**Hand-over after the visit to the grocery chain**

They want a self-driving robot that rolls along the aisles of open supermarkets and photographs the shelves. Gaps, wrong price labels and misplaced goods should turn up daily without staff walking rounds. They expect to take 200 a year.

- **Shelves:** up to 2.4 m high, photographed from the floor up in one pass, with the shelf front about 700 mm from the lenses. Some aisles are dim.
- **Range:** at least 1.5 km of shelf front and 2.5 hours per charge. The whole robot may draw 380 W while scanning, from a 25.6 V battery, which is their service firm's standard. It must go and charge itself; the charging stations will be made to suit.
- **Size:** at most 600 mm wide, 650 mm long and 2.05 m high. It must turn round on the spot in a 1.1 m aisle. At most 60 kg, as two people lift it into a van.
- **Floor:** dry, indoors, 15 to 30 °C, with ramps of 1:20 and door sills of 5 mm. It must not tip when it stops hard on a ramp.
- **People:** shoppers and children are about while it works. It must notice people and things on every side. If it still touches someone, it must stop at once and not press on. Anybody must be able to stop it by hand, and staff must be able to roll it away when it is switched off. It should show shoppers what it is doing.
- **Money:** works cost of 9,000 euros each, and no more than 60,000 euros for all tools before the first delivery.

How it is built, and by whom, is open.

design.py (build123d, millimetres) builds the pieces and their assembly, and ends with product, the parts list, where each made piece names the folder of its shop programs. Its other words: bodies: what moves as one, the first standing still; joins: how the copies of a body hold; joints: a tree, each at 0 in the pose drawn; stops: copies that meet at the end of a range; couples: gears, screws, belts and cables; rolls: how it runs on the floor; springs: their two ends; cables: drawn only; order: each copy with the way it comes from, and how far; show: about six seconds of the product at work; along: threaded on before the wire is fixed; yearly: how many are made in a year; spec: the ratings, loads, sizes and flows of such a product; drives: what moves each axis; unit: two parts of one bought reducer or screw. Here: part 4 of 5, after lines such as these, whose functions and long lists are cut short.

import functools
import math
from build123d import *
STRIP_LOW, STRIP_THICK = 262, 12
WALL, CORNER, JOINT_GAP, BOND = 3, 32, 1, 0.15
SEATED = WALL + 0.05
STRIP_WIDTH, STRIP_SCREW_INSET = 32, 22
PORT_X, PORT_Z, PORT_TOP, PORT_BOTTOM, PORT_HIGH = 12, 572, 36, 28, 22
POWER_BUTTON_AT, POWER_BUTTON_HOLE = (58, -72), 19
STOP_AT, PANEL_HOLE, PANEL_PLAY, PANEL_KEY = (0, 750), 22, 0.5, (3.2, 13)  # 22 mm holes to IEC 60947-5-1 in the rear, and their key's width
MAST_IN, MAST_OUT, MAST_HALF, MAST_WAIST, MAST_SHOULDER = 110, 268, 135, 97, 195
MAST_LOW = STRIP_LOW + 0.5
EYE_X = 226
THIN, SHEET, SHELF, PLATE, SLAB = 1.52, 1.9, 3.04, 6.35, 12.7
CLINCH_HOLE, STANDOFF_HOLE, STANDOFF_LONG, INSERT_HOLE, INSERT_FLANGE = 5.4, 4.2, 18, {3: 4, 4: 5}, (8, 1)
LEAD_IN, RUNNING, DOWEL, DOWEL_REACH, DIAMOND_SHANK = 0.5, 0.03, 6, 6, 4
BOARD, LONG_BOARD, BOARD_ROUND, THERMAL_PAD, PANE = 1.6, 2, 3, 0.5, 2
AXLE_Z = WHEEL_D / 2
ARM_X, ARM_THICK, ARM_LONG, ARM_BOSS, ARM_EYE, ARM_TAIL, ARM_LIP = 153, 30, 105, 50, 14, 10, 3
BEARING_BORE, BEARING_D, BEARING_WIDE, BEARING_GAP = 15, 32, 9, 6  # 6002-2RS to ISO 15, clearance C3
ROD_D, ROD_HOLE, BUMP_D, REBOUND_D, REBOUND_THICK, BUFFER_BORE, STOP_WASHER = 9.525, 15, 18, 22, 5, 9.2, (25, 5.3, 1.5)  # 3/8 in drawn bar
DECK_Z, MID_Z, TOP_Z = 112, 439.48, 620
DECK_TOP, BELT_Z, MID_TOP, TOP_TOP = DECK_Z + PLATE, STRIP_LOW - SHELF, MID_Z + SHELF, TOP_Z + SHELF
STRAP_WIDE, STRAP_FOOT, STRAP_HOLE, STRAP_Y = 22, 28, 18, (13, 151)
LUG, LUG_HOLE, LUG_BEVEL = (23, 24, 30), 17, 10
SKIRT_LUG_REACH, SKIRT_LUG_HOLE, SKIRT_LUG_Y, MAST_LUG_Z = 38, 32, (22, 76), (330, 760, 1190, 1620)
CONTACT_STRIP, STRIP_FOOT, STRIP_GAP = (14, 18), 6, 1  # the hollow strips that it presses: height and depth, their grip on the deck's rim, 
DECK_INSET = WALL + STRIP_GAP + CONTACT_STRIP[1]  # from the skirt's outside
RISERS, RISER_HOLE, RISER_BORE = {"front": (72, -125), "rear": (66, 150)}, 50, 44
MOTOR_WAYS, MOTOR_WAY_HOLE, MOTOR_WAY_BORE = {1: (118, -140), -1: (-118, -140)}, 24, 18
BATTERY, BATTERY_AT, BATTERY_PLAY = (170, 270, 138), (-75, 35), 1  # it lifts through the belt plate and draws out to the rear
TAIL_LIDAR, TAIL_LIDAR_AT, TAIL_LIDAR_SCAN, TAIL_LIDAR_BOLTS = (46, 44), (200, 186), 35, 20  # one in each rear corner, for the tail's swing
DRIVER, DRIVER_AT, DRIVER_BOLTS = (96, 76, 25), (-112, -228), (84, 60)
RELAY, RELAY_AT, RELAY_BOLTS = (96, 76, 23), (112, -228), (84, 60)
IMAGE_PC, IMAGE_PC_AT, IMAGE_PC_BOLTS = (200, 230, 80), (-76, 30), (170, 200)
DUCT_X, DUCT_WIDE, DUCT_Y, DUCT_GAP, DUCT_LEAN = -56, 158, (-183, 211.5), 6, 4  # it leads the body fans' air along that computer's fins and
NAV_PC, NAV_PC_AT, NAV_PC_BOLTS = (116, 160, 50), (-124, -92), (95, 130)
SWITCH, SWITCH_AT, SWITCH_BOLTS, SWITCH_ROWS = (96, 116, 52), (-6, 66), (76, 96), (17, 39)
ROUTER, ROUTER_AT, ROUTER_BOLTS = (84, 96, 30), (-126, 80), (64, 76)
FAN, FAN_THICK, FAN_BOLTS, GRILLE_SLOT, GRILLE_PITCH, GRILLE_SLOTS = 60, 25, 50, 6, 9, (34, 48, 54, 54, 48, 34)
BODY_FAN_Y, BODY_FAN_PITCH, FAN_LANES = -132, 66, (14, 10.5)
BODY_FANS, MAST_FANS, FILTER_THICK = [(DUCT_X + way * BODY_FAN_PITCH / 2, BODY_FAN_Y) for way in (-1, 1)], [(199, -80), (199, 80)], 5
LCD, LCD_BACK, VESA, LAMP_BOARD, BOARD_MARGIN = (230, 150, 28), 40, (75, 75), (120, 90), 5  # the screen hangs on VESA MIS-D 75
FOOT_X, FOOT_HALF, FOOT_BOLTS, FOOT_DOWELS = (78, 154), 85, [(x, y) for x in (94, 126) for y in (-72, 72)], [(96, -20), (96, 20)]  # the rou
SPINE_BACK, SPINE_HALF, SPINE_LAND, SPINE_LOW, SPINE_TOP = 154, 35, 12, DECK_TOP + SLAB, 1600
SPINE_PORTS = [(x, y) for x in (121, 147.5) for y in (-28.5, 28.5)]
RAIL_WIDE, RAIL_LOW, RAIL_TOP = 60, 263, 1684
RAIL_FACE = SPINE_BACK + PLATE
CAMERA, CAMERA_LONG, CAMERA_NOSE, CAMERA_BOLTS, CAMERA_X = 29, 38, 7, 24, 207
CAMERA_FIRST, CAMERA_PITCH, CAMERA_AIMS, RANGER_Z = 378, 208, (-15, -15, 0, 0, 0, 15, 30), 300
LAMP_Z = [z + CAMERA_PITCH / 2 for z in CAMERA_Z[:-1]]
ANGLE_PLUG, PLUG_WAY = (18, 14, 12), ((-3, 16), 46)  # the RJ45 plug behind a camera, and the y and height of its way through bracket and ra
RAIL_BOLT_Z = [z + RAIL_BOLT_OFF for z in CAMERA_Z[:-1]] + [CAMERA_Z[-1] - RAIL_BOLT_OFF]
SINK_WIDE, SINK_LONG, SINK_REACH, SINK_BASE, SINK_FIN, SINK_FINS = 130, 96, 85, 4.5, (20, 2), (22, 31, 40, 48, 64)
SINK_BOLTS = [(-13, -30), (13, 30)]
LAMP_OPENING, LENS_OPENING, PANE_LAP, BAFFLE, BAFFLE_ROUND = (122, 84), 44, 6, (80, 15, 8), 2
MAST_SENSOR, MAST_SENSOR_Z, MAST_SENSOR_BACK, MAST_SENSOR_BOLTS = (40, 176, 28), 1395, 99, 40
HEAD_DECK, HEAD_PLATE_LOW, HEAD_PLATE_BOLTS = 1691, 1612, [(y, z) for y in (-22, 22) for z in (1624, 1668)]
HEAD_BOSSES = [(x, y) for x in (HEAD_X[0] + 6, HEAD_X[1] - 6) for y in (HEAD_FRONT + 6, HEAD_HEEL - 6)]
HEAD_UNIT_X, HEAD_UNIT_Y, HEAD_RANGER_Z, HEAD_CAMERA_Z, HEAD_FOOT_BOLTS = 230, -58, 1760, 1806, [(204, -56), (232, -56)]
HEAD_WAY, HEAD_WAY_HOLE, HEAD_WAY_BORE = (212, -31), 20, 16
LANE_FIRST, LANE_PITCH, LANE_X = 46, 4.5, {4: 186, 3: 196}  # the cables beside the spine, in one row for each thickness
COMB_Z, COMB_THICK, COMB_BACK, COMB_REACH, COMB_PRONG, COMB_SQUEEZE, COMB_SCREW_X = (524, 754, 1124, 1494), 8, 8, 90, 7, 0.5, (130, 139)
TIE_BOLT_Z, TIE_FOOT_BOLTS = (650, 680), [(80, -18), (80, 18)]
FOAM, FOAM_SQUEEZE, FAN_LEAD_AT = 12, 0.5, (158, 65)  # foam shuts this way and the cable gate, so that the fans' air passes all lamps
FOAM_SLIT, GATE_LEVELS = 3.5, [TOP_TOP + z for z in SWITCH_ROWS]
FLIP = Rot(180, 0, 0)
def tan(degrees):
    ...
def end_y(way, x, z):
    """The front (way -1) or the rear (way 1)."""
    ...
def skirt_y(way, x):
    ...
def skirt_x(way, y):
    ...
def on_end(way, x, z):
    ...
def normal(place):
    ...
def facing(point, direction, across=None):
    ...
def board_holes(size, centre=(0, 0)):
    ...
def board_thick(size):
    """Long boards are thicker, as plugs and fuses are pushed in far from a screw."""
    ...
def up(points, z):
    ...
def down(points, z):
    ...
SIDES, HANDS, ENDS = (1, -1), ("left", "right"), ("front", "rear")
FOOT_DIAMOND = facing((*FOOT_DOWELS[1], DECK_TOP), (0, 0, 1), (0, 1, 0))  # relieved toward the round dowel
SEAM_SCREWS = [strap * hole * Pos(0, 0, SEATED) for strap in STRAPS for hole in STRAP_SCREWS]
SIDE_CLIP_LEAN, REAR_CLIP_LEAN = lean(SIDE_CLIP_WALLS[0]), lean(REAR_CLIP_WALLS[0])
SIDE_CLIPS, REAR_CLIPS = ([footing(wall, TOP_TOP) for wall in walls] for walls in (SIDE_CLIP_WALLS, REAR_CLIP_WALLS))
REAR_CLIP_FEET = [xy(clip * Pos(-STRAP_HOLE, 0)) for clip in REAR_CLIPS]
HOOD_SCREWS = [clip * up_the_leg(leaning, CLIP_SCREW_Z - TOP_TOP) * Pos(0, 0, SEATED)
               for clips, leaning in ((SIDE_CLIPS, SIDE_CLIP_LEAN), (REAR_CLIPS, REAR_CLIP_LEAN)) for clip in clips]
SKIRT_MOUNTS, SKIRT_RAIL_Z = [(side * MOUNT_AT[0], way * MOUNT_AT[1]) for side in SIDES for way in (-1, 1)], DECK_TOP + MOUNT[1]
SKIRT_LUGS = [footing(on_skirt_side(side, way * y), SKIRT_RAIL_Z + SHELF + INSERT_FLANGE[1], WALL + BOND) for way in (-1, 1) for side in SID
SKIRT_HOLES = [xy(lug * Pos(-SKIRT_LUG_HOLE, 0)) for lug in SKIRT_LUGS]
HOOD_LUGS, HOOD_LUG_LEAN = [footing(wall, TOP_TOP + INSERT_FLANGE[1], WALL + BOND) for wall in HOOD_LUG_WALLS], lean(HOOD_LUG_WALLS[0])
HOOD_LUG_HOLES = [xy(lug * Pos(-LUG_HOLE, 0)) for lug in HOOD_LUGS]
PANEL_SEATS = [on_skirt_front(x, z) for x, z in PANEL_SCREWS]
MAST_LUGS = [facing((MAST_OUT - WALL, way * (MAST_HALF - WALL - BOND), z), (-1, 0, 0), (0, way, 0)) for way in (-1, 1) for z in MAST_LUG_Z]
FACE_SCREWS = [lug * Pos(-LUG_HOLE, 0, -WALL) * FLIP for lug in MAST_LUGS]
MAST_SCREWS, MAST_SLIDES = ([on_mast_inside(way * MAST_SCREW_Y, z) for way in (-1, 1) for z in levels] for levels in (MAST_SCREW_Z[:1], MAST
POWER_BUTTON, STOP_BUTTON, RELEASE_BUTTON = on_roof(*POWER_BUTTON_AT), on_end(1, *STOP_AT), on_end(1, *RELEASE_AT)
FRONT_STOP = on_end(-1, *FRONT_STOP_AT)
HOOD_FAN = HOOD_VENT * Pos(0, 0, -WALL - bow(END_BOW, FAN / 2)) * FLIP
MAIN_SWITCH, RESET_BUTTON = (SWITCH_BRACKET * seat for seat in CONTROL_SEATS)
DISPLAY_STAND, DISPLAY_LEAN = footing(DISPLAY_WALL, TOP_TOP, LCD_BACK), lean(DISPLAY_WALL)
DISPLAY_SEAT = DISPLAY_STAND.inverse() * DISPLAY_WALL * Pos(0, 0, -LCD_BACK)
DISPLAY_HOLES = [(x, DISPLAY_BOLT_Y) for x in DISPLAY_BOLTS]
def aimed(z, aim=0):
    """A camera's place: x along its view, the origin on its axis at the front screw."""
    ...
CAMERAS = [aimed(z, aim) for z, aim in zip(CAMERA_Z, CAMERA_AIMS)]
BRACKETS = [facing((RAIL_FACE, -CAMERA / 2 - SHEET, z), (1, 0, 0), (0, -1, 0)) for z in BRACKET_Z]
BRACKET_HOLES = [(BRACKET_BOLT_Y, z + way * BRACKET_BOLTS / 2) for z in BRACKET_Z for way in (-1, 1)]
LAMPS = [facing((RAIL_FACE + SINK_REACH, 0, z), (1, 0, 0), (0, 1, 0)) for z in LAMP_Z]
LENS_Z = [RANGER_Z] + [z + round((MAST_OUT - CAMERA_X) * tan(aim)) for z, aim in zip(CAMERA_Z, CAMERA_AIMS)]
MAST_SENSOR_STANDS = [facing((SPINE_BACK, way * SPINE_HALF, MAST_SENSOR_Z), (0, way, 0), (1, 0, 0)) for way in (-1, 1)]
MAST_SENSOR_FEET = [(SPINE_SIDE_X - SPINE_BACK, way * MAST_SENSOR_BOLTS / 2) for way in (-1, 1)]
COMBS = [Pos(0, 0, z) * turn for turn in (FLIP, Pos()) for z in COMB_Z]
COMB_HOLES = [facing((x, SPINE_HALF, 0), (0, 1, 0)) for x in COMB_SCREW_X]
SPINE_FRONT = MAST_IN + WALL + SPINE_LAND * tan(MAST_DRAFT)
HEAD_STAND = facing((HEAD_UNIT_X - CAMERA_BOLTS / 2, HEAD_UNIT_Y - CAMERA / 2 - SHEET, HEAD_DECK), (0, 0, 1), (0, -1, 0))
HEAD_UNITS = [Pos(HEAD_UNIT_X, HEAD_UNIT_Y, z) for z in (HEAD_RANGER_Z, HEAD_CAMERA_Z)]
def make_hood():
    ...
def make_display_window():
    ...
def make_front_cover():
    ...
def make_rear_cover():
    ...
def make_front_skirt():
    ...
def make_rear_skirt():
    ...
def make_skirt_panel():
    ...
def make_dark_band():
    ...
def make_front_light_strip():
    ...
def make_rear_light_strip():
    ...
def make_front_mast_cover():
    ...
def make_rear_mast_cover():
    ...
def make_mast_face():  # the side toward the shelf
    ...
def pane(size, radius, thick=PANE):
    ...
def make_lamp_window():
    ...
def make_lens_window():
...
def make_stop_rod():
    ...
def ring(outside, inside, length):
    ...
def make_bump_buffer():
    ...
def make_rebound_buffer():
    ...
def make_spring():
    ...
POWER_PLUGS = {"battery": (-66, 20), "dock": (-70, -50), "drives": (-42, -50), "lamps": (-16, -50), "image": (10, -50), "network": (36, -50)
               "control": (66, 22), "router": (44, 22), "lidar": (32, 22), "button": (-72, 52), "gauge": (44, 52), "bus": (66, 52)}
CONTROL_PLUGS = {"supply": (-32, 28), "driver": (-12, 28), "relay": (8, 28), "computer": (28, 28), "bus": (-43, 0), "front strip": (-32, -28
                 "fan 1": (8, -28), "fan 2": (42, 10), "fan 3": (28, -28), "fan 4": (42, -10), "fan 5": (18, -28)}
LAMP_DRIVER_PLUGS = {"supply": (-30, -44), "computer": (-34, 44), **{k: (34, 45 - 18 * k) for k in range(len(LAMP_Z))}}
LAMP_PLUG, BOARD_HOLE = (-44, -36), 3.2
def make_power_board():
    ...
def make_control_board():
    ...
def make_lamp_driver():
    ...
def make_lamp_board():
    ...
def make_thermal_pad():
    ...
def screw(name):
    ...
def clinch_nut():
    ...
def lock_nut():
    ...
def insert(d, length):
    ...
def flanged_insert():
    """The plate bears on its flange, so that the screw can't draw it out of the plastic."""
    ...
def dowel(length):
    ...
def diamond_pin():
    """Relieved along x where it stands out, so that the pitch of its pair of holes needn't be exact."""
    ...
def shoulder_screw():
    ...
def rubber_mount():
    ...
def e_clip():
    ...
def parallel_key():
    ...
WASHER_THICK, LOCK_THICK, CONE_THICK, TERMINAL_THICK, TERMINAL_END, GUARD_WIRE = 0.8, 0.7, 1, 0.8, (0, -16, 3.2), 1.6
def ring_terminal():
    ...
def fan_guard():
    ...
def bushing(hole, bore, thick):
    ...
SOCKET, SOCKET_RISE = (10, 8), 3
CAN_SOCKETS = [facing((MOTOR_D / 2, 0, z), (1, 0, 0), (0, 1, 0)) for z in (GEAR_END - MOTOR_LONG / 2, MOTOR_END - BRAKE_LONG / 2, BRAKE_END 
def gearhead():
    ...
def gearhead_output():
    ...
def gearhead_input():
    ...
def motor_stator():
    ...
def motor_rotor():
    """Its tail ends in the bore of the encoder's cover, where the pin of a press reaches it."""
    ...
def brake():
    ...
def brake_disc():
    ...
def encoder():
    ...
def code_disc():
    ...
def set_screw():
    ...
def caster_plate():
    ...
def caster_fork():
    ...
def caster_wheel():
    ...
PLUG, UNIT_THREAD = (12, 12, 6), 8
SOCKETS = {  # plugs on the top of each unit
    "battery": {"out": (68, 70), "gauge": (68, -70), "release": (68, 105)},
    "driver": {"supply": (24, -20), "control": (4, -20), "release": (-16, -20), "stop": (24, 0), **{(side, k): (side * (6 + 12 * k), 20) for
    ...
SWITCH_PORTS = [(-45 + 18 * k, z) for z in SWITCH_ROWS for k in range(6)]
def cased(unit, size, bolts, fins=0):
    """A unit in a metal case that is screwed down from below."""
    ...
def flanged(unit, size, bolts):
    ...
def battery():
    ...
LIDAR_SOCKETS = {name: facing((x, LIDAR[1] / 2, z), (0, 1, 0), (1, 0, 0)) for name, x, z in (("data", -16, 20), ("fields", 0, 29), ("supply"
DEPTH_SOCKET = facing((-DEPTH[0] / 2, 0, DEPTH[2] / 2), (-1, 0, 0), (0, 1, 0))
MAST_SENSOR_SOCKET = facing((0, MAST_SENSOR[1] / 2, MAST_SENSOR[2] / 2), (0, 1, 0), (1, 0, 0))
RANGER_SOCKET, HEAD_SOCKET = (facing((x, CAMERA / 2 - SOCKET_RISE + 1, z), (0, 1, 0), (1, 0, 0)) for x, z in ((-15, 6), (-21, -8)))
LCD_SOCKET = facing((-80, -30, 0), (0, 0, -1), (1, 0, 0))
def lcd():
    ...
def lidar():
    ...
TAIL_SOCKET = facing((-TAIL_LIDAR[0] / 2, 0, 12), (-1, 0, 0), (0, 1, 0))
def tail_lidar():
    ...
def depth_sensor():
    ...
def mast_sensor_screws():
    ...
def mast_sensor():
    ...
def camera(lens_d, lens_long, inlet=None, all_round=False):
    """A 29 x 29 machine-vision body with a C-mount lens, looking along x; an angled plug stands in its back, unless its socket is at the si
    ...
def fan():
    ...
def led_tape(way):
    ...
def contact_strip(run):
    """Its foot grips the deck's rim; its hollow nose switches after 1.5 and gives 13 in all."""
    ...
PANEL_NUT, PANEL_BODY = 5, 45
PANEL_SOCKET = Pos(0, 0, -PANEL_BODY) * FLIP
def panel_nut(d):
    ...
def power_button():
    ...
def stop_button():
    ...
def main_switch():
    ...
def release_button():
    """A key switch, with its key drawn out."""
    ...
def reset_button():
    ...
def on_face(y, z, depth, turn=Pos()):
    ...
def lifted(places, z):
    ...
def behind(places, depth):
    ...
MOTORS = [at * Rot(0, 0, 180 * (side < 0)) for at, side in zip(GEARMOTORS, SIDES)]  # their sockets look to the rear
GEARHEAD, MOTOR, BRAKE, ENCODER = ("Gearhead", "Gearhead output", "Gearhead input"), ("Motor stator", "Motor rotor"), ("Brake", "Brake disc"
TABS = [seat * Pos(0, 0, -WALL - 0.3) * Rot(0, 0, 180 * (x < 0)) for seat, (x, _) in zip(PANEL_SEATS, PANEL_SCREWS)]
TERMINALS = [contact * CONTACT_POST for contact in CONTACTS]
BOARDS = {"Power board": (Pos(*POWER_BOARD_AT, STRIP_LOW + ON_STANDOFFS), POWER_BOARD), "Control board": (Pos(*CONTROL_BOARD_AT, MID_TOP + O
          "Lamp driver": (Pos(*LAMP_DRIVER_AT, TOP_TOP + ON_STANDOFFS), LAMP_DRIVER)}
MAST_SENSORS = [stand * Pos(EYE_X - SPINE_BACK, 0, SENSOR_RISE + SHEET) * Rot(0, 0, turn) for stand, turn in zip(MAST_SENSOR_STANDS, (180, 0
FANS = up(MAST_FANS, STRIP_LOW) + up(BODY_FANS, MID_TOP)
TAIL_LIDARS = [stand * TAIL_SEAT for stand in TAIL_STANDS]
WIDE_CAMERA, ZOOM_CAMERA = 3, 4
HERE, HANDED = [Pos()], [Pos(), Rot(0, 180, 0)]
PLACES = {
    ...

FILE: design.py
    "Screen": [DISPLAY_STAND * DISPLAY_SEAT], "Screen screw": behind([DISPLAY_STAND * at for at in DISPLAY_SCREWS], SHELF),
    "Display stand nut": up(DISPLAY_HOLES, TOP_TOP + SHELF), "Display stand screw": down(DISPLAY_HOLES, TOP_Z - SHEET),
    "Side clip": SIDE_CLIPS, "Rear clip": REAR_CLIPS,
    "Clip nut": [clip * clip_nut(SIDE_CLIP_LEAN) for clip in SIDE_CLIPS] + [clip * at for clip in REAR_CLIPS for at in (clip_nut(REAR_CLIP_LEAN), Pos(-STRAP_HOLE, 0, SHEET))],
    "Clip screw": down(REAR_CLIP_FEET, TOP_Z),

    "Mast foot": [Pos(0, 0, DECK_TOP)], "Foot dowel": up(FOOT_DOWELS[:1], DECK_Z), "Foot pin": lifted([FOOT_DIAMOND], -DOWEL_REACH), "Foot bolt": down(FOOT_BOLTS, DECK_Z),
    "Spine": HERE, "Spine screw": down(SPINE_PORTS, DECK_TOP),
    "Camera rail": [Plane.YZ.location * Pos(0, RAIL_LOW, SPINE_BACK)], "Rail dowel": lifted(SPINE_DOWELS[DOWEL], -DOWEL_REACH), "Rail pin": lifted(SPINE_DOWELS[DIAMOND_SHANK], -DOWEL_REACH),
    "Rail screw": [facing((RAIL_FACE, 0, z), (1, 0, 0)) for z in RAIL_BOLT_Z],
    "Camera bracket": BRACKETS, "Bracket screw": [facing((RAIL_FACE + SHEET, y, z), (1, 0, 0)) for y, z in BRACKET_HOLES],
    "Shelf camera": [at for k, at in enumerate(CAMERAS) if k not in (WIDE_CAMERA, ZOOM_CAMERA)],
    "Wide camera": [CAMERAS[WIDE_CAMERA]], "Barcode camera": [CAMERAS[ZOOM_CAMERA]],
    "Laser ranger": [aimed(RANGER_Z), HEAD_UNITS[0]], "Head camera": HEAD_UNITS[1:],
    "Camera screw": [at for unit in (aimed(RANGER_Z), *CAMERAS, *HEAD_UNITS) for at in side_screws(unit)],
    "Heat sink": LAMPS, "Heat sink screw": [lamp * Pos(*p, SINK_FOOT[1] - SINK_REACH) for lamp in LAMPS for p in SINK_BOLTS],
    "Thermal pad": LAMPS, "Lamp board": lifted(LAMPS, THERMAL_PAD), "Lamp screw": [lamp * Pos(*p, THERMAL_PAD + BOARD) for lamp in LAMPS for p in board_holes(LAMP_BOARD)],
    "Sensor bracket": MAST_SENSOR_STANDS, "Mast sensor": MAST_SENSORS,
    "Mast sensor screw": [sensor * at for sensor in MAST_SENSORS for at in lifted(mast_sensor_screws(), SHEET)],
    "Sensor bracket screw": [stand * Pos(*p, SHEET) for stand in MAST_SENSOR_STANDS for p in MAST_SENSOR_FEET],
    "Head plate": [Pos(HEAD_PLATE_X, 0, HEAD_DECK)], "Head plate screw": [facing((HEAD_PLATE_X, y, z), (-1, 0, 0)) for y, z in HEAD_PLATE_BOLTS],
    "Cable comb": COMBS, "Comb screw": [comb * at for comb in COMBS for at in lifted(COMB_HOLES, COMB_BACK)], "Head bushing": up([HEAD_WAY], HEAD_DECK),
    "Head stand": [HEAD_STAND], "Head stand screw": up(HEAD_FOOT_BOLTS, HEAD_DECK + SHEET), "Head stand nut": down(HEAD_FOOT_BOLTS, HEAD_DECK - SHELF),
    "Sensor head": HERE, "Head insert": down(HEAD_BOSSES, HEAD_DECK), "Head screw": down(HEAD_BOSSES, HEAD_DECK - SHELF),
    "Foot baffle": [Pos(0, 0, MAST_LOW - FOAM)], "Gate baffle": [facing((MAST_IN + 2 + FOAM / 2 * (1 - way), 0, 0), (way, 0, 0), (0, way, 0)) for way in (-1, 1)],
    "Mast tie": [Pos(SPINE_FRONT, 0, TOP_TOP)], "Tie screw": [facing((SPINE_FRONT - SHELF, 0, z), (-1, 0, 0)) for z in TIE_BOLT_Z],
    "Tie nut": down(TIE_FOOT_BOLTS, TOP_Z), "Tie foot screw": up(TIE_FOOT_BOLTS, TOP_TOP + SHELF),

    **{name: HERE for name in ("Front mast cover", "Rear mast cover", "Mast face", "Front skirt", "Rear skirt", "Skirt panel", "Front cover", "Rear cover", "Hood", "Display window")},
    "Eye window": [facing((EYE_X, way * (MAST_HALF - WALL - BOND), MAST_SENSOR_Z), (0, -way, 0), (1, 0, 0)) for way in (-1, 1)],
    "Lamp window": [on_face(0, z, WALL + BOND) for z in LAMP_Z], "Lens window": [on_face(0, z, WALL + BOND) for z in LENS_Z],
    "Baffle": [Pos(MAST_OUT - WALL - BOND - BAFFLE[1] / 2, 0, z + way * (SINK_LONG / 2 + PANE_LAP) - BAFFLE[2] / 2) * Rot(0, 0, 90) for z in LAMP_Z for way in (-1, 1)],
    "Port window": behind([on_end(-1, PORT_X, PORT_Z)], WALL + 2 * BOND),
    "Cover lug": MAST_LUGS, "Lug insert": [lug * Pos(-LUG_HOLE, 0) * FLIP for lug in MAST_LUGS],
    "Skirt lug": SKIRT_LUGS, "Flanged insert": down(SKIRT_HOLES, SKIRT_RAIL_Z + SHELF) + down(HOOD_LUG_HOLES, TOP_TOP),
    "Hood lug": HOOD_LUGS, "Hood lug washer": down(HOOD_LUG_HOLES, TOP_Z), "Hood lug screw": down(HOOD_LUG_HOLES, TOP_Z - WASHER_THICK),
    "Panel tab": TABS, "Tab insert": TABS, "Panel screw": lifted(PANEL_SEATS, SEATED - WALL),
    "Skirt washer": down(SKIRT_HOLES, SKIRT_RAIL_Z), "Skirt screw": down(SKIRT_HOLES, SKIRT_RAIL_Z - WASHER_THICK),
    "Seam screw": SEAM_SCREWS, "Hood screw": HOOD_SCREWS, "Mast screw": MAST_SCREWS, "Shoulder screw": lifted(MAST_SLIDES, -WALL), "Face screw": FACE_SCREWS,
    "Power button": [POWER_BUTTON], "Stop button": [STOP_BUTTON, FRONT_STOP], "Main switch": [MAIN_SWITCH], "Release button": [RELEASE_BUTTON], "Reset button": [RESET_BUTTON],
    "Button nut": behind([POWER_BUTTON], WALL + 0.1), "Switch nut": behind([STOP_BUTTON, FRONT_STOP, RELEASE_BUTTON], WALL + 0.1) + behind([MAIN_SWITCH, RESET_BUTTON], SHEET)}

# Screws in metal threads of the running gear, frame and mast go in with medium thread locker; it is not among the joins
SCREWS = {name: size for size, names in {
    "ISO4762 M3x6": ("Lidar screw", "Camera screw", "Board screw", "Lamp screw"),
    "ISO4762 M3x8": ("Depth sensor screw", "Head screw", "Motor screw", "Tail lidar screw"),
    "ISO4762 M3x35": ("Brake screw",),
    "ISO4762 M4x8": ("Lidar stand screw", "Bracket screw", "Mast sensor screw", "Sensor bracket screw", "Head plate screw", "Head stand screw", "Clip screw", "Hold-down screw", "Mount screw", "Switch bracket screw", "Terminal screw",
                     "Tail stand screw", "Duct screw"),
    "ISO4762 M4x10": ("Driver screw", "Computer screw", "Screen screw", "Strap screw", "Heat sink screw", "Tie foot screw", "Hood lug screw", "Skirt screw"),
    "ISO4762 M4x12": ("Display stand screw",),
    "ISO4762 M4x14": ("Comb screw", "Contact screw"),
    "ISO4762 M4x25": ("Strip screw",),
    "ISO4762 M4x35": ("Fan screw",),
    "ISO4762 M4x40": ("Gearhead screw",),
    "ISO4762 M5x10": ("Battery screw", "Tie screw"),
    "ISO4762 M5x12": ("Rail screw",),
    "ISO4762 M5x16": ("Stop rod screw",),
    "ISO4762 M5x20": ("Dock block screw",),
    "ISO4762 M6x16": ("Fork screw", "Post screw"),
    "ISO4762 M8x20": ("Foot bolt",),
    "ISO7380 M4x8": ("Panel screw", "Seam screw", "Hood screw", "Mast screw", "Face screw"),
    "ISO7380 M4x40": ("Vent screw",),
    "ISO7380 M5x16": ("Stop screw",),
    "ISO7380 M6x10": ("Caster screw",),
    "ISO7380 M6x16": ("Wheel screw",),
    "ISO10642 M6x30": ("Spine screw",)}.items() for name in names}
CLINCH_NUTS = ("Strap nut", "Fan nut", "Display stand nut", "Clip nut", "Head stand nut", "Tie nut", "Hold-down nut", "Switch bracket nut", "Terminal nut", "Duct nut")


def fitted(name, piece=None):
    """The copies of a piece; if none is given, screws are drawn by their size, and clinch nuts all alike."""
    piece = piece or (screw(SCREWS[name]) if name in SCREWS else clinch_nut())
    return [at * piece for at in PLACES[name]]


if __name__ == "__main__":
    assembly = Compound(children=[
        *fitted("Deck", make_deck()),  # Deck
        *fitted("Motor bushing", bushing(MOTOR_WAY_HOLE, MOTOR_WAY_BORE, PLATE)),  # Motor bushing
        *fitted("Left arm", make_left_arm()),  # Left arm
        *fitted("Right arm", make_right_arm()),  # Right arm
        *fitted("Pivot bush", make_pivot_bush()),  # Pivot bush
        *fitted("Pivot fork", make_pivot_fork()),  # Pivot fork
        *fitted("Pivot pin", make_pivot_pin()),  # Pivot pin
        *fitted("Pivot clip", e_clip()),  # Pivot clip
        *fitted("Fork dowel", dowel(2 * DOWEL_REACH)),  # Fork dowel
        *fitted("Fork pin", diamond_pin()),  # Fork pin
        *fitted("Fork screw"),  # Fork screw
        *fitted("Bearing outer ring", ring(BEARING_D, 21, BEARING_WIDE)),  # Bearing outer ring
        *fitted("Bearing inner ring", ring(20.4, BEARING_BORE, BEARING_WIDE)),  # Bearing inner ring
        *fitted("Outer spacer", make_outer_spacer()),  # Outer spacer
        *fitted("Inner spacer", make_inner_spacer()),  # Inner spacer
        *fitted("Axle", make_axle()),  # Axle
        *fitted("Wheel key", parallel_key()),  # Wheel key
        *fitted("Wheel hub", make_wheel_hub()),  # Wheel hub
        *fitted("Tyre", make_tyre()),  # Tyre
        *fitted("Wheel washer", make_wheel_washer()),  # Wheel washer
        *fitted("Lock washer", ring(11, 6.4, LOCK_THICK)),  # Lock washer
        *fitted("Wheel screw"),  # Wheel screw
        *fitted("Motor spacer", make_motor_spacer()),  # Motor spacer
        *fitted("Gearhead", gearhead()),  # Gearhead
        *fitted("Gearhead output", gearhead_output()),  # Gearhead output
        *fitted("Gearhead input", gearhead_input()),  # Gearhead input
        *fitted("Motor stator", motor_stator()),  # Motor stator
        *fitted("Motor rotor", motor_rotor()),  # Motor rotor
        *fitted("Brake", brake()),  # Brake
        *fitted("Brake disc", brake_disc()),  # Brake disc
        *fitted("Encoder", encoder()),  # Encoder
        *fitted("Code disc", code_disc()),  # Code disc
        *fitted("Motor screw"),  # Motor screw
        *fitted("Brake screw"),  # Brake screw
        *fitted("Set screw", set_screw()),  # Set screw
        *fitted("Gearhead screw"),  # Gearhead screw
        *fitted("Left spring", make_spring()),  # Left spring
        *fitted("Right spring", make_spring()),  # Right spring
        *fitted("Stop rod", make_stop_rod()),  # Stop rod
        *fitted("Rebound buffer", make_rebound_buffer()),  # Rebound buffer
        *fitted("Bump buffer", make_bump_buffer()),  # Bump buffer
        *fitted("Stop rod screw"),  # Stop rod screw
        *fitted("Stop washer", ring(*STOP_WASHER)),  # Stop washer
        *fitted("Stop screw"),  # Stop screw
        *fitted("Caster plate", caster_plate()),  # Caster plate
        *fitted("Caster fork", caster_fork()),  # Caster fork
        *fitted("Caster wheel", caster_wheel()),  # Caster wheel
        *fitted("Caster screw"),  # Caster screw
        *fitted("Battery tray", make_battery_tray()),  # Battery tray
        *fitted("Battery", battery()),  # Battery
        *fitted("Battery pad", make_battery_pad()),  # Battery pad
        *fitted("Battery strap", make_battery_strap()),  # Battery strap
        *fitted("Hold-down screw"),  # Hold-down screw
        *fitted("Hold-down nut"),  # Hold-down nut
        *fitted("Battery stop", make_battery_stop()),  # Battery stop
        *fitted("Battery screw"),  # Battery screw
        *fitted("Lidar stand", make_lidar_stand()),  # Lidar stand
        *fitted("Lidar", lidar()),  # Lidar
        *fitted("Lidar screw"),  # Lidar screw
        *fitted("Lidar stand screw"),  # Lidar stand screw
        *fitted("Tail stand", make_tail_stand()),  # Tail stand
        *fitted("Tail lidar", tail_lidar()),  # Tail lidar
        *fitted("Tail lidar screw"),  # Tail lidar screw
        *fitted("Tail stand screw"),  # Tail stand screw
        *fitted("Motor driver", flanged("driver", DRIVER, DRIVER_BOLTS)),  # Motor driver
        *fitted("Safety relay", flanged("relay", RELAY, RELAY_BOLTS)),  # Safety relay
        *fitted("Driver screw"),  # Driver screw
        *fitted("Dock block", make_dock_block()),  # Dock block
        *fitted("Dock contact", make_dock_contact()),  # Dock contact
        *fitted("Dock block screw"),  # Dock block screw
        *fitted("Ring terminal", ring_terminal()),  # Ring terminal
        *fitted("Contact screw"),  # Contact screw
        *fitted("Terminal nut"),  # Terminal nut
        *fitted("Terminal washer", ring(9, 4.3, CONE_THICK)),  # Terminal washer
        *fitted("Terminal screw"),  # Terminal screw
        *fitted("Front contact strip", contact_strip("front")),  # Front contact strip
        *fitted("Rear contact strip", contact_strip("rear")),  # Rear contact strip
        *fitted("Side contact strip", contact_strip("side")),  # Side contact strip
        *fitted("Skirt mount", rubber_mount()),  # Skirt mount
        *fitted("Skirt rail", make_skirt_rail()),  # Skirt rail
        *fitted("Mount screw"),  # Mount screw
        *fitted("Short post", make_short_post()),  # Short post
        *fitted("Long post", make_long_post()),  # Long post
        *fitted("Post screw"),  # Post screw
        *fitted("Belt plate", make_belt_plate()),  # Belt plate
        *fitted("Middle shelf", make_middle_shelf()),  # Middle shelf
        *fitted("Top shelf", make_top_shelf()),  # Top shelf
        *fitted("Riser bushing", bushing(RISER_HOLE, RISER_BORE, SHELF)),  # Riser bushing
        *fitted("Dark band", make_dark_band()),  # Dark band
        *fitted("Front light strip", make_front_light_strip()),  # Front light strip
        *fitted("Rear light strip", make_rear_light_strip()),  # Rear light strip
        *fitted("Front LED tape", led_tape(-1)),  # Front LED tape
        *fitted("Rear LED tape", led_tape(1)),  # Rear LED tape
        *fitted("Cover strap", make_cover_strap()),  # Cover strap
        *fitted("Strap nut"),  # Strap nut
        *fitted("Strip screw"),  # Strip screw
        *fitted("Strip washer", ring(9, 4.3, WASHER_THICK)),  # Strip washer
        *fitted("Strip nut", lock_nut()),  # Strip nut
        *fitted("Strap screw"),  # Strap screw
        *fitted("Power board", make_power_board()),  # Power board
        *fitted("Control board", make_control_board()),  # Control board
        *fitted("Lamp driver", make_lamp_driver()),  # Lamp driver
        *fitted("Standoff", ring(STANDOFF_HOLE, 3, STANDOFF_LONG)),  # Standoff
        *fitted("Board screw"),  # Board screw
        *fitted("Fan", fan()),  # Fan
        *fitted("Fan guard", fan_guard()),  # Fan guard
        *fitted("Fan screw"),  # Fan screw
        *fitted("Fan nut"),  # Fan nut
        *fitted("Fan filter", pane((FAN, FAN), FAN / 2, FILTER_THICK)),  # Fan filter
        *fitted("Vent screw"),  # Vent screw
        *fitted("Vent nut", lock_nut()),  # Vent nut
        *fitted("Air duct", make_air_duct()),  # Air duct
        *fitted("Duct nut"),  # Duct nut
        *fitted("Duct screw"),  # Duct screw
        *fitted("Duct cheek", make_duct_cheek()),  # Duct cheek
        *fitted("Duct seal", make_duct_seal()),  # Duct seal
        *fitted("Switch bracket", make_switch_bracket()),  # Switch bracket
        *fitted("Switch bracket nut"),  # Switch bracket nut
        *fitted("Switch bracket screw"),  # Switch bracket screw
        *fitted("Image computer", cased("image", IMAGE_PC, IMAGE_PC_BOLTS, fins=15)),  # Image computer
        *fitted("Navigation computer", cased("navigation", NAV_PC, NAV_PC_BOLTS, fins=6)),  # Navigation computer
        *fitted("Network switch", cased("switch", SWITCH, SWITCH_BOLTS)),  # Network switch
        *fitted("Radio router", cased("router", ROUTER, ROUTER_BOLTS)),  # Radio router
        *fitted("Computer screw"),  # Computer screw
        *fitted("Depth sensor", depth_sensor()),  # Depth sensor
        *fitted("Depth sensor screw"),  # Depth sensor screw
        *fitted("Port stand", make_port_stand()),  # Port stand
        *fitted("Display stand", make_display_stand()),  # Display stand
        *fitted("Display stand nut"),  # Display stand nut
        *fitted("Display stand screw"),  # Display stand screw
        *fitted("Screen", lcd()),  # Screen
        *fitted("Screen screw"),  # Screen screw
        *fitted("Side clip", make_side_clip()),  # Side clip
        *fitted("Rear clip", make_rear_clip()),  # Rear clip
        *fitted("Clip nut"),  # Clip nut
        *fitted("Clip screw"),  # Clip screw
        *fitted("Mast foot", make_mast_foot()),  # Mast foot
        *fitted("Foot dowel", dowel(16)),  # Foot dowel
        *fitted("Foot pin", diamond_pin()),  # Foot pin
        *fitted("Foot bolt"),  # Foot bolt
        *fitted("Spine", make_spine()),  # Spine
        *fitted("Spine screw"),  # Spine screw
        *fitted("Camera rail", make_camera_rail()),  # Camera rail
        *fitted("Rail dowel", dowel(2 * DOWEL_REACH)),  # Rail dowel
        *fitted("Rail pin", diamond_pin()),  # Rail pin
        *fitted("Rail screw"),  # Rail screw
        *fitted("Camera bracket", make_camera_bracket()),  # Camera bracket
        *fitted("Bracket screw"),  # Bracket screw
        *fitted("Shelf camera", camera(30, 38)),  # Shelf camera
        *fitted("Wide camera", camera(34, 44)),  # Wide camera
        *fitted("Barcode camera", camera(36, 47)),  # Barcode camera
        *fitted("Laser ranger", camera(24, 12, RANGER_SOCKET)),  # Laser ranger
        *fitted("Head camera", camera(12, 12, HEAD_SOCKET, all_round=True)),  # Head camera
        *fitted("Camera screw"),  # Camera screw
        *fitted("Heat sink", make_heat_sink()),  # Heat sink
        *fitted("Heat sink screw"),  # Heat sink screw
        *fitted("Thermal pad", make_thermal_pad()),  # Thermal pad
        *fitted("Lamp board", make_lamp_board()),  # Lamp board
        *fitted("Lamp screw"),  # Lamp screw
        *fitted("Sensor bracket", make_sensor_bracket()),  # Sensor bracket
        *fitted("Mast sensor", mast_sensor()),  # Mast sensor
        *fitted("Mast sensor screw"),  # Mast sensor screw
        *fitted("Sensor bracket screw"),  # Sensor bracket screw
        *fitted("Head plate", make_head_plate()),  # Head plate
        *fitted("Head plate screw"),  # Head plate screw
        *fitted("Cable comb", make_cable_comb()),  # Cable comb
        *fitted("Comb screw"),  # Comb screw
        *fitted("Head bushing", bushing(HEAD_WAY_HOLE, HEAD_WAY_BORE, SHELF)),  # Head bushing
        *fitted("Head stand", make_head_stand()),  # Head stand
        *fitted("Head stand screw"),  # Head stand screw
        *fitted("Head stand nut"),  # Head stand nut
        *fitted("Sensor head", make_sensor_head()),  # Sensor head
        *fitted("Head insert", insert(3, 4)),  # Head insert
        *fitted("Head screw"),  # Head screw
        *fitted("Foot baffle", make_foot_baffle()),  # Foot baffle
        *fitted("Gate baffle", make_gate_baffle()),  # Gate baffle
        *fitted("Mast tie", make_mast_tie()),  # Mast tie
        *fitted("Tie screw"),  # Tie screw
        *fitted("Tie nut"),  # Tie nut
        *fitted("Tie foot screw"),  # Tie foot screw
        *fitted("Front mast cover", make_front_mast_cover()),  # Front mast cover
        *fitted("Rear mast cover", make_rear_mast_cover()),  # Rear mast cover
        *fitted("Mast face", make_mast_face()),  # Mast face
        *fitted("Front skirt", make_front_skirt()),  # Front skirt
        *fitted("Rear skirt", make_rear_skirt()),  # Rear skirt
        *fitted("Skirt panel", make_skirt_panel()),  # Skirt panel
        *fitted("Front cover", make_front_cover()),  # Front cover
        *fitted("Rear cover", make_rear_cover()),  # Rear cover
        *fitted("Hood", make_hood()),  # Hood
        *fitted("Display window", make_display_window()),  # Display window
        *fitted("Eye window", make_eye_window()),  # Eye window
        *fitted("Lamp window", make_lamp_window()),  # Lamp window
        *fitted("Lens window", make_lens_window()),  # Lens window
        *fitted("Baffle", make_baffle()),  # Baffle
        *fitted("Port window", make_port_window()),  # Port window
        *fitted("Cover lug", make_cover_lug()),  # Cover lug
        *fitted("Lug insert", insert(4, 6)),  # Lug insert
        *fitted("Skirt lug", make_skirt_lug()),  # Skirt lug
        *fitted("Flanged insert", flanged_insert()),  # Flanged insert
        *fitted("Hood lug", make_hood_lug()),  # Hood lug

        *fitted("Hood lug washer", ring(9, 4.3, WASHER_THICK)),  # Hood lug washer
        *fitted("Hood lug screw"),  # Hood lug screw
        *fitted("Panel tab", make_panel_tab()),  # Panel tab
        *fitted("Tab insert", insert(4, 6)),  # Tab insert
        *fitted("Panel screw"),  # Panel screw
        *fitted("Skirt washer", ring(9, 4.3, WASHER_THICK)),  # Skirt washer
        *fitted("Skirt screw"),  # Skirt screw
        *fitted("Seam screw"),  # Seam screw
        *fitted("Hood screw"),  # Hood screw
        *fitted("Mast screw"),  # Mast screw
        *fitted("Shoulder screw", shoulder_screw()),  # Shoulder screw
        *fitted("Face screw"),  # Face screw
        *fitted("Power button", power_button()),  # Power button
        *fitted("Stop button", stop_button()),  # Stop button
        *fitted("Main switch", main_switch()),  # Main switch
        *fitted("Release button", release_button()),  # Release button
        *fitted("Reset button", reset_button()),  # Reset button
        *fitted("Button nut", panel_nut(POWER_BUTTON_HOLE)),  # Button nut
        *fitted("Switch nut", panel_nut(PANEL_HOLE)),  # Switch nut
    ])


# ======== Cables

LEVELS = (205, 335, 570, 735)  # where cables cross over the deck, the belt plate and the two shelves
CABLE_BEND = 3.5
UP, DOWN, LEFT, RIGHT, AHEAD, ASTERN = (0, 0, 1), (0, 0, -1), (1, 0, 0), (-1, 0, 0), (0, -1, 0), (0, 1, 0)


def cable(d, points, finish="black rubber", bodies=()):
    """A cable along a line of points, bent round each corner; bodies carry its first points."""
    line = [Vector(p) for p in points]
    line = [p for p, last in zip(line, [None] + line) if last is None or (p - last).length > 1]
    ways = [(b - a).normalized() for a, b in zip(line, line[1:])]
    marks = [(line[0], ways[0])]
    for p, a, b in zip(line[1:], ways, ways[1:]):
        reach = CABLE_BEND * d * tan(a.get_angle(b) / 2)
        if reach > 0.5:
            marks += [(p - a * reach, a), (p + b * reach, b)]
    marks.append((line[-1], ways[-1]))
    carriers = [*bodies, *["frame"] * len(marks)]
    return {"d": d, "finish": finish, "through": [[body, [round(v, 1) for v in p], [round(v, 3) for v in way]] for body, (p, way) in zip(carriers, marks)]}


def spot(place, *point):
    return tuple((place * Pos(*point)).position)


UNITS = {"battery": ("Battery", BATTERY), "driver": ("Motor driver", DRIVER), "relay": ("Safety relay", RELAY), "image": ("Image computer", IMAGE_PC),
         "navigation": ("Navigation computer", NAV_PC), "switch": ("Network switch", SWITCH), "router": ("Radio router", ROUTER)}
BOARD_PLUGS = {"power": ("Power board", POWER_PLUGS), "control": ("Control board", CONTROL_PLUGS), "lamps": ("Lamp driver", LAMP_DRIVER_PLUGS)}


def socket(unit, name, rise=0):
    """A socket that looks up, and the point over it at which its cable turns."""
    if unit in UNITS:
        point = spot(PLACES[UNITS[unit][0]][0], *SOCKETS[unit][name], UNITS[unit][1][2] + PLUG[2])
    else:
        point = spot(PLACES[BOARD_PLUGS[unit][0]][0], *BOARD_PLUGS[unit][1][name], board_thick(BOARDS[BOARD_PLUGS[unit][0]][1]))
    return [point, (*point[:2], min(z for z in LEVELS if z > point[2]) + rise)]


def riser(name, seat):
    """One of twelve places in a riser's bushings."""
    radius, angle = ((14, 40 * seat) if seat < 9 else (4.5, 120 * seat))
    return RISERS[name][0] + radius * math.cos(math.radians(angle)), RISERS[name][1] + radius * math.sin(math.radians(angle))


def route(start, end, way=None, via=()):
    """From one end to the other: across on the first one's level, through a riser, and across on the other's."""
    low, high = start[-1][2], end[-1][2]
    middle = [(*riser(*way), low), (*riser(*way), high)] if way else []
    return [*start, *[(*p, low) for p in via], *middle, *end[::-1]]


def lead(d, start, end, way=None, via=(), finish="black rubber"):
    return cable(d, route(start, end, way, via), finish)


def wire_pair(d, points, finish):
    """Two single wires side by side, out and back."""
    return [cable(d, [tuple(v + side * 0.4 * d for v in p) for p in points], finish) for side in SIDES]


def stub(place, point, direction, reach, level=None):
    """A lead that leaves a unit sideways, then climbs or drops to a level."""
    a, b = spot(place, *point), spot(place, *(Vector(point) + Vector(direction) * reach))
    return [a, b] + ([(*b[:2], level)] if level else [])


def outlet(inlet, reach, level=None):
    """The same, from a unit's socket."""
    return stub(inlet, (0, 0, SOCKET_RISE), UP, reach, level)


def motor_leads():
    """Each hangs in a loop behind its motor, so that the arm can swing."""
    leads = []
    for side, motor, hand in zip(SIDES, MOTORS, HANDS):
        for k, (d, inlet) in enumerate(zip((6, 3.5, 4), CAN_SOCKETS)):
            way = (MOTOR_WAYS[side][0] + 4.5 * math.cos(k * math.tau / 3), MOTOR_WAYS[side][1] + 4.5 * math.sin(k * math.tau / 3))
            end = socket("driver", (side, k), 8 * k)
            over = [(-50, -160 + 5 * k, end[1][2])] if side > 0 else []
            leads.append(cable(d, [*outlet(motor * inlet, 50 + 10 * k), (*way, AXLE_Z - 6 * k), (*way, end[1][2]), *over, *end[::-1]], bodies=(f"{hand} arm", f"{hand} arm")))
    return leads


GATE_X = 98


def data_leads():
    """The leads of the low ranger, the cameras and the rear depth sensor run along the rear of the spine to the switch."""
    leads, plug = [], (CAMERA_NOSE - CAMERA_LONG - ANGLE_PLUG[0] + 7, ANGLE_PLUG[1], 0)
    for k, start in enumerate([outlet(aimed(RANGER_Z) * RANGER_SOCKET, 12), *[stub(at, plug, ASTERN, 14) for at in CAMERAS]]):
        z = start[0][2]
        below = z < TOP_Z
        rank = 2 - k if below else k - 3
        port = spot(PLACES["Network switch"][0], SWITCH[0] / 2 + PLUG[2], *SWITCH_PORTS[rank + (1 if below else 6)])
        lane = LANE_FIRST + LANE_PITCH * rank
        leads.append(cable(4, [*start, (LANE_X[4], lane, z), (LANE_X[4], lane, port[2]), (GATE_X, lane, port[2]), (port[0] + 18, *port[1:]), port], "blue plastic"))
    start = outlet(MAST_SENSORS[1] * MAST_SENSOR_SOCKET, 27)
    port, lane = spot(PLACES["Network switch"][0], SWITCH[0] / 2 + PLUG[2], *SWITCH_PORTS[-1]), LANE_FIRST + 6 * LANE_PITCH
    return leads + [cable(4, [*start, (LANE_X[4], lane, start[1][2] - 50), (LANE_X[4], lane, port[2]), (GATE_X, lane, port[2]), (port[0] + 18, *port[1:]), port], "blue plastic")]


def lamp_leads():
    """Lamp power and the head's leads run along the front of the spine."""
    leads, (low, high) = [], GATE_LEVELS
    for k, lamp in enumerate(PLACES["Lamp board"]):
        x, y, z = start = spot(lamp, *LAMP_PLUG, BOARD)
        lane, end = -LANE_FIRST - LANE_PITCH * k, socket("lamps", k)[0]
        leads.append(cable(3, [start, (x + 12, y, z), (x + 12, y, z - 28), (LANE_X[3], lane, z - 28), (LANE_X[3], lane, high), (GATE_X, lane, high), (*end[:2], high), end], "red plastic"))
    for k, (inlet, name) in enumerate(zip((HEAD_UNITS[0] * RANGER_SOCKET, HEAD_UNITS[1] * HEAD_SOCKET), ("ranger", "head"))):
        x, _, z = start = spot(inlet, 0, 0, SOCKET_RISE)
        lane, end = -LANE_FIRST - LANE_PITCH * (len(LAMPS) + k), socket("navigation", name, 8 * k)
        leads.append(cable(3, [start, (x, HEAD_WAY[1], z), (x, HEAD_WAY[1], HEAD_DECK - 25), (LANE_X[3], lane, SPINE_TOP), (LANE_X[3], lane, low), (GATE_X, lane, low),
                               (GATE_X, lane, end[1][2]), *end[::-1]], "blue plastic"))
    start, end, lane = outlet(MAST_SENSORS[0] * MAST_SENSOR_SOCKET, 27), socket("navigation", "mast", -8), -LANE_FIRST - LANE_PITCH * (len(LAMPS) + 2)
    return leads + [cable(4, [*start, (LANE_X[4], lane, start[1][2] - 50), (LANE_X[4], lane, low), (GATE_X - 6, lane, low), (GATE_X - 6, lane, end[1][2]), *end[::-1]], "blue plastic")]


def tape_end(way):
    return stub(Pos(), (GATE_X, end_y(way, GATE_X, STRIP_LOW) - way * (STRIP_WIDTH + 2), STRIP_LOW + 6), (0, -way, 0), 22, LEVELS[1] - 12)


def guard_leads():
    """From the feet of the contact strips and from the tail lidars to the safety relay."""
    inset, top, level, lane = DECK_INSET + STRIP_FOOT / 2, DECK_Z + (PLATE + CONTACT_STRIP[0]) / 2, LEVELS[0] - 30, ARM_X + ARM_THICK - 5
    rising = lambda way, x, z: [(x, skirt_y(way, x) - way * inset, v) for v in (top, z)]
    y, low = -sum(SKIRT_LUG_Y) / 2, top - 2  # the side strips' leads run forward under the skirt rails
    flanks = [[(side * (skirt_x(-1, y) - DECK_INSET - STRIP_FOOT), y, low), (side * lane, y, low + 4), (side * lane, -160, low + 4), (side * lane, -160, level)] for side in SIDES]
    tails = [outlet(at * TAIL_SOCKET, 40) for at in TAIL_LIDARS]
    runs = {"front": (rising(-1, GATE_X, level), []), "left": (flanks[0], []), "right": (flanks[1], [(50, -155)]),
            "rear left": (rising(1, GATE_X, level), [(90, 105), (40, 60), (40, -150)]), "rear right": (rising(1, -GATE_X, level + 8), [(20, 200), (34, 60), (34, -150)]),
            "left lidar": (tails[0], [(100, 110), (52, 60), (52, -90), (110, -110)]), "right lidar": (tails[1], [(20, TAIL_LIDAR_AT[1]), (46, 60), (46, -150)])}
    return [lead(3, start, socket("relay", name, start[-1][2] - LEVELS[0]), via=via, finish="yellow plastic") for name, (start, via) in runs.items()]


def looped(start, loop):
    """A lead from the hood, with a loop that lets the hood be lifted and its plug be pulled."""
    return start + [(*p, start[1][2]) for p in loop]


def button_lead(button, reach, loop=(), aside=0):
    return looped(outlet(button * PANEL_SOCKET * Pos(aside, 0), reach), loop)


def body_leads():
    breaker = [stub(MAIN_SWITCH, (x, 0, -PANEL_BODY), DOWN, reach) for x, reach in ((4.5, 70), (-4.5, 90))]
    lidar_ends = {name: outlet(PLACES["Lidar"][0] * inlet, 17) for name, inlet in LIDAR_SOCKETS.items()}
    front, rear, port = (outlet(at * DEPTH_SOCKET, reach) for at, reach in zip(PLACES["Depth sensor"], (32, 42, 25)))
    screen = outlet(PLACES["Screen"][0] * LCD_SOCKET, 25)
    fans = [stub(at, (0, FAN / 2, FAN_THICK / 2), ASTERN, lane) for at, lane in zip(FANS[2:], FAN_LANES)]
    fans = [[*start, *[(DUCT_X + DUCT_WIDE / 2 + 18 + 6 * k, start[1][1], z) for z in (start[1][2], LEVELS[2] - 8 * k)]] for k, start in enumerate(fans)]
    hood_fan = looped(stub(HOOD_FAN, (FAN / 2, 0, FAN_THICK / 2), LEFT, 20), [(-45, 120), (-70, 10), (30, 10)])
    mast_fans = [stub(Pos(x - FAN / 2, way * FAN_LEAD_AT[1], STRIP_LOW), (0, 0, FAN_THICK / 2), RIGHT, x - FAN / 2 - FAN_LEAD_AT[0], LEVELS[0] + 30) for (x, _), way in zip(MAST_FANS, (-1, 1))]
    contacts = [stub(at, TERMINAL_END, AHEAD, 20, LEVELS[0] + 8 * k) for k, at in enumerate(TERMINALS)]
    corridor, aisle = [(-45, -178), (50, -178)], lambda x: [(x, -100)]
    return [
        cable(8, [*socket("battery", "out", breaker[0][1][2] - LEVELS[1]), *breaker[0][::-1]], "red plastic"),
        lead(8, breaker[1], socket("power", "battery", breaker[1][1][2] - LEVELS[1]), via=[(40, -60)], finish="red plastic"),
        lead(3, socket("battery", "release", 50), button_lead(RELEASE_BUTTON, 40, [(-50, 70), (0, 50)], -3), ("rear", 0), finish="red plastic"),
        cable(3, [*button_lead(RELEASE_BUTTON, 20, aside=3), *button_lead(STOP_BUTTON, 20, aside=3.5)[::-1]], "red plastic"),
        lead(3, socket("driver", "release", 32), button_lead(STOP_BUTTON, 30, [(-40, 70), (10, 50)], -3.5), ("rear", 11), [(-60, -170), (28, -170), (28, 100)], "red plastic"),
        *wire_pair(1.5, route(outlet(RESET_BUTTON * PANEL_SOCKET, 20), socket("relay", "reset", 16), ("front", 11), [(100, 124), (92, 0)]), "yellow plastic"),
        lead(3, socket("battery", "gauge", -26), socket("power", "gauge", -26)),
        *[lead(5, socket("power", "dock", 28 + 6 * k), contact, ("rear", k), aisle(24), finish) for k, (contact, finish) in enumerate(zip(contacts, ("red plastic", "black rubber")))],
        lead(6, socket("power", "drives", -20), socket("relay", "supply"), ("front", 0), finish="red plastic"),
        lead(3, socket("power", "lidar", -26), lidar_ends["supply"], ("front", 9), finish="red plastic"),
        lead(3, lidar_ends["fields"], socket("relay", "lidar", lidar_ends["fields"][1][2] - LEVELS[0]), via=corridor[1:], finish="yellow plastic"),
        cable(6, [*socket("relay", "drives", -20), (55, -186, LEVELS[0] - 20), (-50, -186, LEVELS[0] - 20), *socket("driver", "supply", -20)[::-1]], "red plastic"),
        cable(5, [*socket("relay", "driver", -36), (55, -178, LEVELS[0] - 36), (-50, -178, LEVELS[0] - 36), *socket("driver", "stop", -36)[::-1]], "yellow plastic"),
        lead(6, socket("power", "lamps"), socket("lamps", "supply", 16), ("rear", 5), aisle(32), "red plastic"),
        lead(6, socket("power", "image", 10), socket("image", "supply"), ("rear", 3), aisle(40), "red plastic"),
        lead(4.5, socket("power", "navigation", -10), socket("navigation", "supply", 24), ("front", 5), finish="red plastic"),
        lead(4.5, socket("power", "network", 20), socket("switch", "supply"), ("rear", 6), aisle(36), "red plastic"),
        lead(4, socket("power", "router", -8), socket("router", "supply", 8), ("rear", 7), aisle(28), "red plastic"),
        lead(4, socket("power", "control", -16), socket("control", "supply", -16), ("rear", 8), finish="red plastic"),
        lead(3, socket("power", "bus", -22), socket("control", "bus", 32), ("rear", 2)),
        lead(4, socket("driver", "control", 26), socket("control", "driver"), ("front", 7), corridor),
        lead(4, socket("relay", "control", 10), socket("control", "relay", 8), ("front", 1)),
        lead(4, socket("control", "computer", 16), socket("navigation", "control"), ("front", 4), finish="blue plastic"),
        cable(4.5, [*button_lead(STOP_BUTTON, 40, [(-110, 20), (-110, -70)]), *button_lead(FRONT_STOP, 40, aside=-2.5)[::-1]], "yellow plastic"),
        lead(4.5, button_lead(FRONT_STOP, 40, [(-110, 20), (-40, -20)], 2.5), socket("relay", "stop", 20), ("front", 2), finish="yellow plastic"),
        lead(3, button_lead(POWER_BUTTON, 55, [(-40, -20), (-70, -120)]), socket("power", "button", 4), ("front", 3)),
        *[lead(3, tape_end(way), socket("control", f"{end} strip", -12), (end, 10)) for way, end in zip((-1, 1), ENDS)],
        *[lead(3, end, socket("control", f"fan {k + 1}", -8), way) for k, (end, way) in enumerate(zip(mast_fans, (("front", 8), ("rear", 9))))],
        *[lead(3, end, socket("control", f"fan {k + 3}", -8 * k)) for k, end in enumerate(fans)],
        lead(3, hood_fan, socket("control", "fan 5", 24), ("rear", 1)),
        lead(4, lidar_ends["data"], socket("navigation", "lidar", 8), ("front", 6), corridor[1:], "blue plastic"),
        cable(4, [*front, (front[1][0], -190, front[1][2]), (front[1][0], -190, LEVELS[3] - 16), *socket("navigation", "front", -16)[::-1]], "blue plastic"),
        lead(4, [*rear, (*rear[1][:2], LEVELS[3] + 16)], socket("navigation", "rear", 16), finish="blue plastic"),
        lead(4, port, socket("navigation", "port", 16), ("front", 11), [(port[1][0], -200)], "blue plastic"),
        lead(4.5, screen, socket("navigation", "display", screen[1][2] - LEVELS[3])),
        lead(4, socket("image", "network"), socket("switch", "image", 8), ("rear", 4), finish="blue plastic"),
        lead(4, socket("navigation", "network", -8), socket("switch", "navigation", -8), finish="blue plastic"),
        lead(4, socket("navigation", "router", -16), socket("router", "navigation", -16), finish="blue plastic"),
        lead(4, socket("navigation", "lamps", -24), socket("lamps", "computer", -24), finish="blue plastic")]


# ======== The product

def each(*names, part=slice(None)):
    """The copies of these pieces; part picks some of each."""
    return [f"{name}-{k + 1}" for name in names for k in range(len(PLACES[name]))[part]]


def some(first, count=1):
    return slice(first, first + count)


def place_of(copy):
    name, _, number = copy.rpartition("-")
    return PLACES[name][int(number) - 1]


def put(copies, way=None, travel=30):
    step = {"put": [copies] if isinstance(copies, str) else copies}
    return [step | {"from": [round(v, 5) for v in way], "travel": travel} if way else step]


def drive(name, part=slice(None), travel=45, sign=1):
    """Steps for pieces that go in along their own axes."""
    by_axis = {}
    for copy in each(name, part=part):
        by_axis.setdefault(tuple(round(sign * v, 5) + 0 for v in normal(place_of(copy))), []).append(copy)
    return [step for way, copies in by_axis.items() for step in put(copies, way, travel)]


def group(name, *steps):
    return [{"group": name, "steps": [step for batch in steps for step in batch]}]


def outward(copy):
    return tuple(place_of(copy).x_axis.direction)


CASTER, BEARING = ("Caster plate", "Caster fork", "Caster wheel"), ("Bearing outer ring", "Bearing inner ring")
CONTACT_STRIPS = each("Front contact strip", "Rear contact strip", "Side contact strip")


def drive_unit(k):
    """The outer bearing slides into the arm; the axle, with the other bearing and the inner spacer on it, is pressed into it against a sleeve.
    The motor stands with the front end of its shaft on the anvil while the hubs of brake and encoder are pressed on; pushed by its tail, the shaft then enters the gearhead's pinion."""
    hand, out, inward, one = HANDS[k], (SIDES[k], 0, 0), (-SIDES[k], 0, 0), some(k)
    return [*group(f"{hand} wheel", put(each("Wheel hub", part=one)), [{"put": each("Tyre", part=one), "in_place": "moulded"}]),
            *group(f"{hand} axle", put(each("Axle", part=one)), put(each(*BEARING, part=some(2 * k)), out, 70), put(each("Inner spacer", part=some(2 * k)), out, 60)),
            *group(f"{hand} motor", put(each("Motor rotor", "Motor stator", part=one)), put(each(*BRAKE, part=one), inward), put(each(*ENCODER, part=one), inward), drive("Brake screw", some(3 * k, 3))),
            *group(f"{hand} drive", put(f"{hand.title()} arm-1"), drive("Pivot bush", some(2 * k, 2), 20, -1),
                   put(each(*BEARING, part=some(2 * k + 1)), inward), put(each("Outer spacer", part=one), inward), put(f"@{hand} axle", inward, 70),
                   put(each("Inner spacer", part=some(2 * k + 1)), out, 45), drive("Wheel key", one, 10),
                   put(each("Motor spacer", part=one), inward), put(each(*GEARHEAD, part=one), inward), drive("Gearhead screw", some(4 * k, 4), 80), drive("Set screw", one),
                   put(f"@{hand} motor", inward), drive("Motor screw", some(4 * k, 4), 70),
                   put(f"@{hand} wheel", out, 45), put(each("Wheel washer", part=one), out), put(each("Lock washer", part=one), out), drive("Wheel screw", one)),
            *put(f"@{hand} drive", DOWN, 120), *put(each("Pivot pin", part=one), out, 65), *put(each("Pivot clip", part=one), DOWN, 20)]


def lugged(first, count, lug="Cover lug", sleeve="Lug insert", skip=0):
    """Each lug takes its insert on the bench and is then bonded in."""
    names = each(lug, part=some(first, count))
    return ([step for k, name in enumerate(names) for step in group(name.lower(), put(name), drive(sleeve, some(skip + first + k), 10))],
            [step for name in names for step in put("@" + name.lower(), tuple(-v for v in (normal(place_of(name)) if lug == "Panel tab" else outward(name))), 20)])


def nutted(bracket, nuts, first, count):
    return group(bracket.lower(), put(bracket), drive(nuts, some(first, count), 6))


def base_steps():
    """The deck lies on its back while the running gear goes on: rod and buffer locate each spring, and the last screw draws it to its length."""
    contacts = each("Dock contact")
    return [*put("Deck-1"), *put(each("Motor bushing"), UP), *put(each("Foot dowel", "Foot pin"), UP), *put(each("Short post"), UP), *drive("Post screw", some(0, 4)),
            *put(each("Fork dowel", "Fork pin"), DOWN), *put(each("Pivot fork"), DOWN), *drive("Fork screw", travel=60),
            *put(each("Stop rod"), DOWN), *drive("Stop rod screw"), *put(each("Bump buffer"), DOWN, 80), *put(["Left spring-1", "Right spring-1"], DOWN, 80),
            *drive_unit(0), *drive_unit(1), *put(each("Rebound buffer"), DOWN), *drive("Stop washer"), *drive("Stop screw"),
            *put("Dock block-1", UP), *drive("Dock block screw"), *[step for k, contact in enumerate(contacts) for step in nutted(contact, "Terminal nut", k, 1) + put("@" + contact.lower(), UP, 40)],
            *drive("Contact screw"), *drive("Ring terminal"), *drive("Terminal washer"), *drive("Terminal screw"),
            *[step for k in range(2) for step in put(each(*CASTER, part=some(k)), DOWN)], *drive("Caster screw", travel=110),
            *put(["Motor driver-1", "Safety relay-1"], UP), *drive("Driver screw"),
            *group("lidar", put("Lidar stand-1"), put("Lidar-1", UP), drive("Lidar screw")), *put("@lidar", UP), *drive("Lidar stand screw"),
            *[step for k, hand in enumerate(HANDS) for step in group(f"{hand} tail lidar", put(f"Tail stand-{k + 1}"), drive("Tail lidar", some(k)), drive("Tail lidar screw", some(2 * k, 2))) + put(f"@{hand} tail lidar", UP)],
            *drive("Tail stand screw"), *put("Battery tray-1", UP), *put(each("Battery stop"), UP), *drive("Battery screw"),
            *[step for strip, way in zip(CONTACT_STRIPS, (AHEAD, ASTERN, ASTERN, LEFT, RIGHT)) for step in put(strip, way)], *drive("Skirt mount"), *put(each("Skirt rail"), UP), *drive("Mount screw")]


def belt_steps():
    straps = each("Cover strap")
    return [*[step for k, strap in enumerate(straps) for step in nutted(strap, "Strap nut", 5 * k, 5)],
            *group("belt", put("Belt plate-1"), drive("Standoff", some(0, 4), 20, -1), drive("Fan nut", some(0, 8), 6), drive("Hold-down nut", travel=6), put(each("Riser bushing", part=some(0, 2)), UP),
                   put("Dark band-1", DOWN), put(["Front light strip-1", "Rear light strip-1"], UP), put(["Front LED tape-1", "Rear LED tape-1"], UP),
                   *[put("@" + strap.lower(), UP) for strap in straps], drive("Strip screw"), drive("Strip washer", travel=12), drive("Strip nut", travel=12),
                   put(each("Long post", part=some(0, 4)), UP), drive("Post screw", some(8, 4)),
                   put("Power board-1", UP), drive("Board screw", some(0, 4)), drive("Fan", some(0, 2)), drive("Fan guard", some(0, 2)), drive("Fan screw", some(0, 8)), drive("Fan filter")),
            *put("@belt", UP, 90), *drive("Post screw", some(4, 4)), *put("Battery-1", UP, 160),
            *group("hold-down", put("Battery strap-1"), put("Battery pad-1", DOWN)), *put("@hold-down", UP), *drive("Hold-down screw")]


def mast_steps():
    steps = [*group("head", put("Head plate-1"), drive("Head stand nut", travel=6), put("Head bushing-1", UP), put("Head stand-1", UP), drive("Head stand screw"),
                    put(["Laser ranger-2", "Head camera-1"], ASTERN), drive("Camera screw", some(16, 4))),
             *group("head housing", put("Sensor head-1"), drive("Head insert", travel=10))]
    for k, end in enumerate(ENDS):
        way, (lugs, bonding) = (0, 2 * k - 1, 0), lugged(4 * k, 4)
        steps += group(f"{end} mast sensor", put(f"Sensor bracket-{k + 1}"), put(f"Mast sensor-{k + 1}", way), drive("Mast sensor screw", some(2 * k, 2)))
        steps += lugs + group(f"{end} mast cover", put(f"{end.title()} mast cover-1"), bonding, drive("Eye window", some(k), 20))
    steps += group("mast face", put("Mast face-1"), put(each("Lamp window", "Lens window", "Baffle"), RIGHT))
    return steps + group(
        "mast", put("Spine-1"), put("Mast foot-1", DOWN), drive("Spine screw"), drive("Rail dowel"), drive("Rail pin"), put("Foot baffle-1", LEFT, 60), put("Gate baffle-1", AHEAD), put("Gate baffle-2", ASTERN), put("Camera rail-1", LEFT), drive("Rail screw"),
        put(each("Camera bracket"), LEFT), drive("Bracket screw"), put(each("Shelf camera", "Wide camera", "Barcode camera") + ["Laser ranger-1"], LEFT, 60), drive("Camera screw", some(0, 16)),
        put(each("Heat sink"), LEFT), drive("Heat sink screw", travel=100), put(each("Thermal pad"), LEFT), put(each("Lamp board"), LEFT), drive("Lamp screw"),
        put("@front mast sensor", AHEAD), put("@rear mast sensor", ASTERN), drive("Sensor bracket screw"),
        put(each("Cable comb", part=some(0, len(COMB_Z))), AHEAD), put(each("Cable comb", part=some(len(COMB_Z), len(COMB_Z))), ASTERN), drive("Comb screw"),
        put("@head", UP, 90), drive("Head plate screw"), put("@head housing", UP, 140), drive("Head screw", travel=12),
        put("@front mast cover", AHEAD, 150), put("@rear mast cover", ASTERN, 150), drive("Mast screw"), drive("Shoulder screw"), put("@mast face", LEFT), drive("Face screw")
    ) + put("@mast", UP, 520) + drive("Foot bolt")
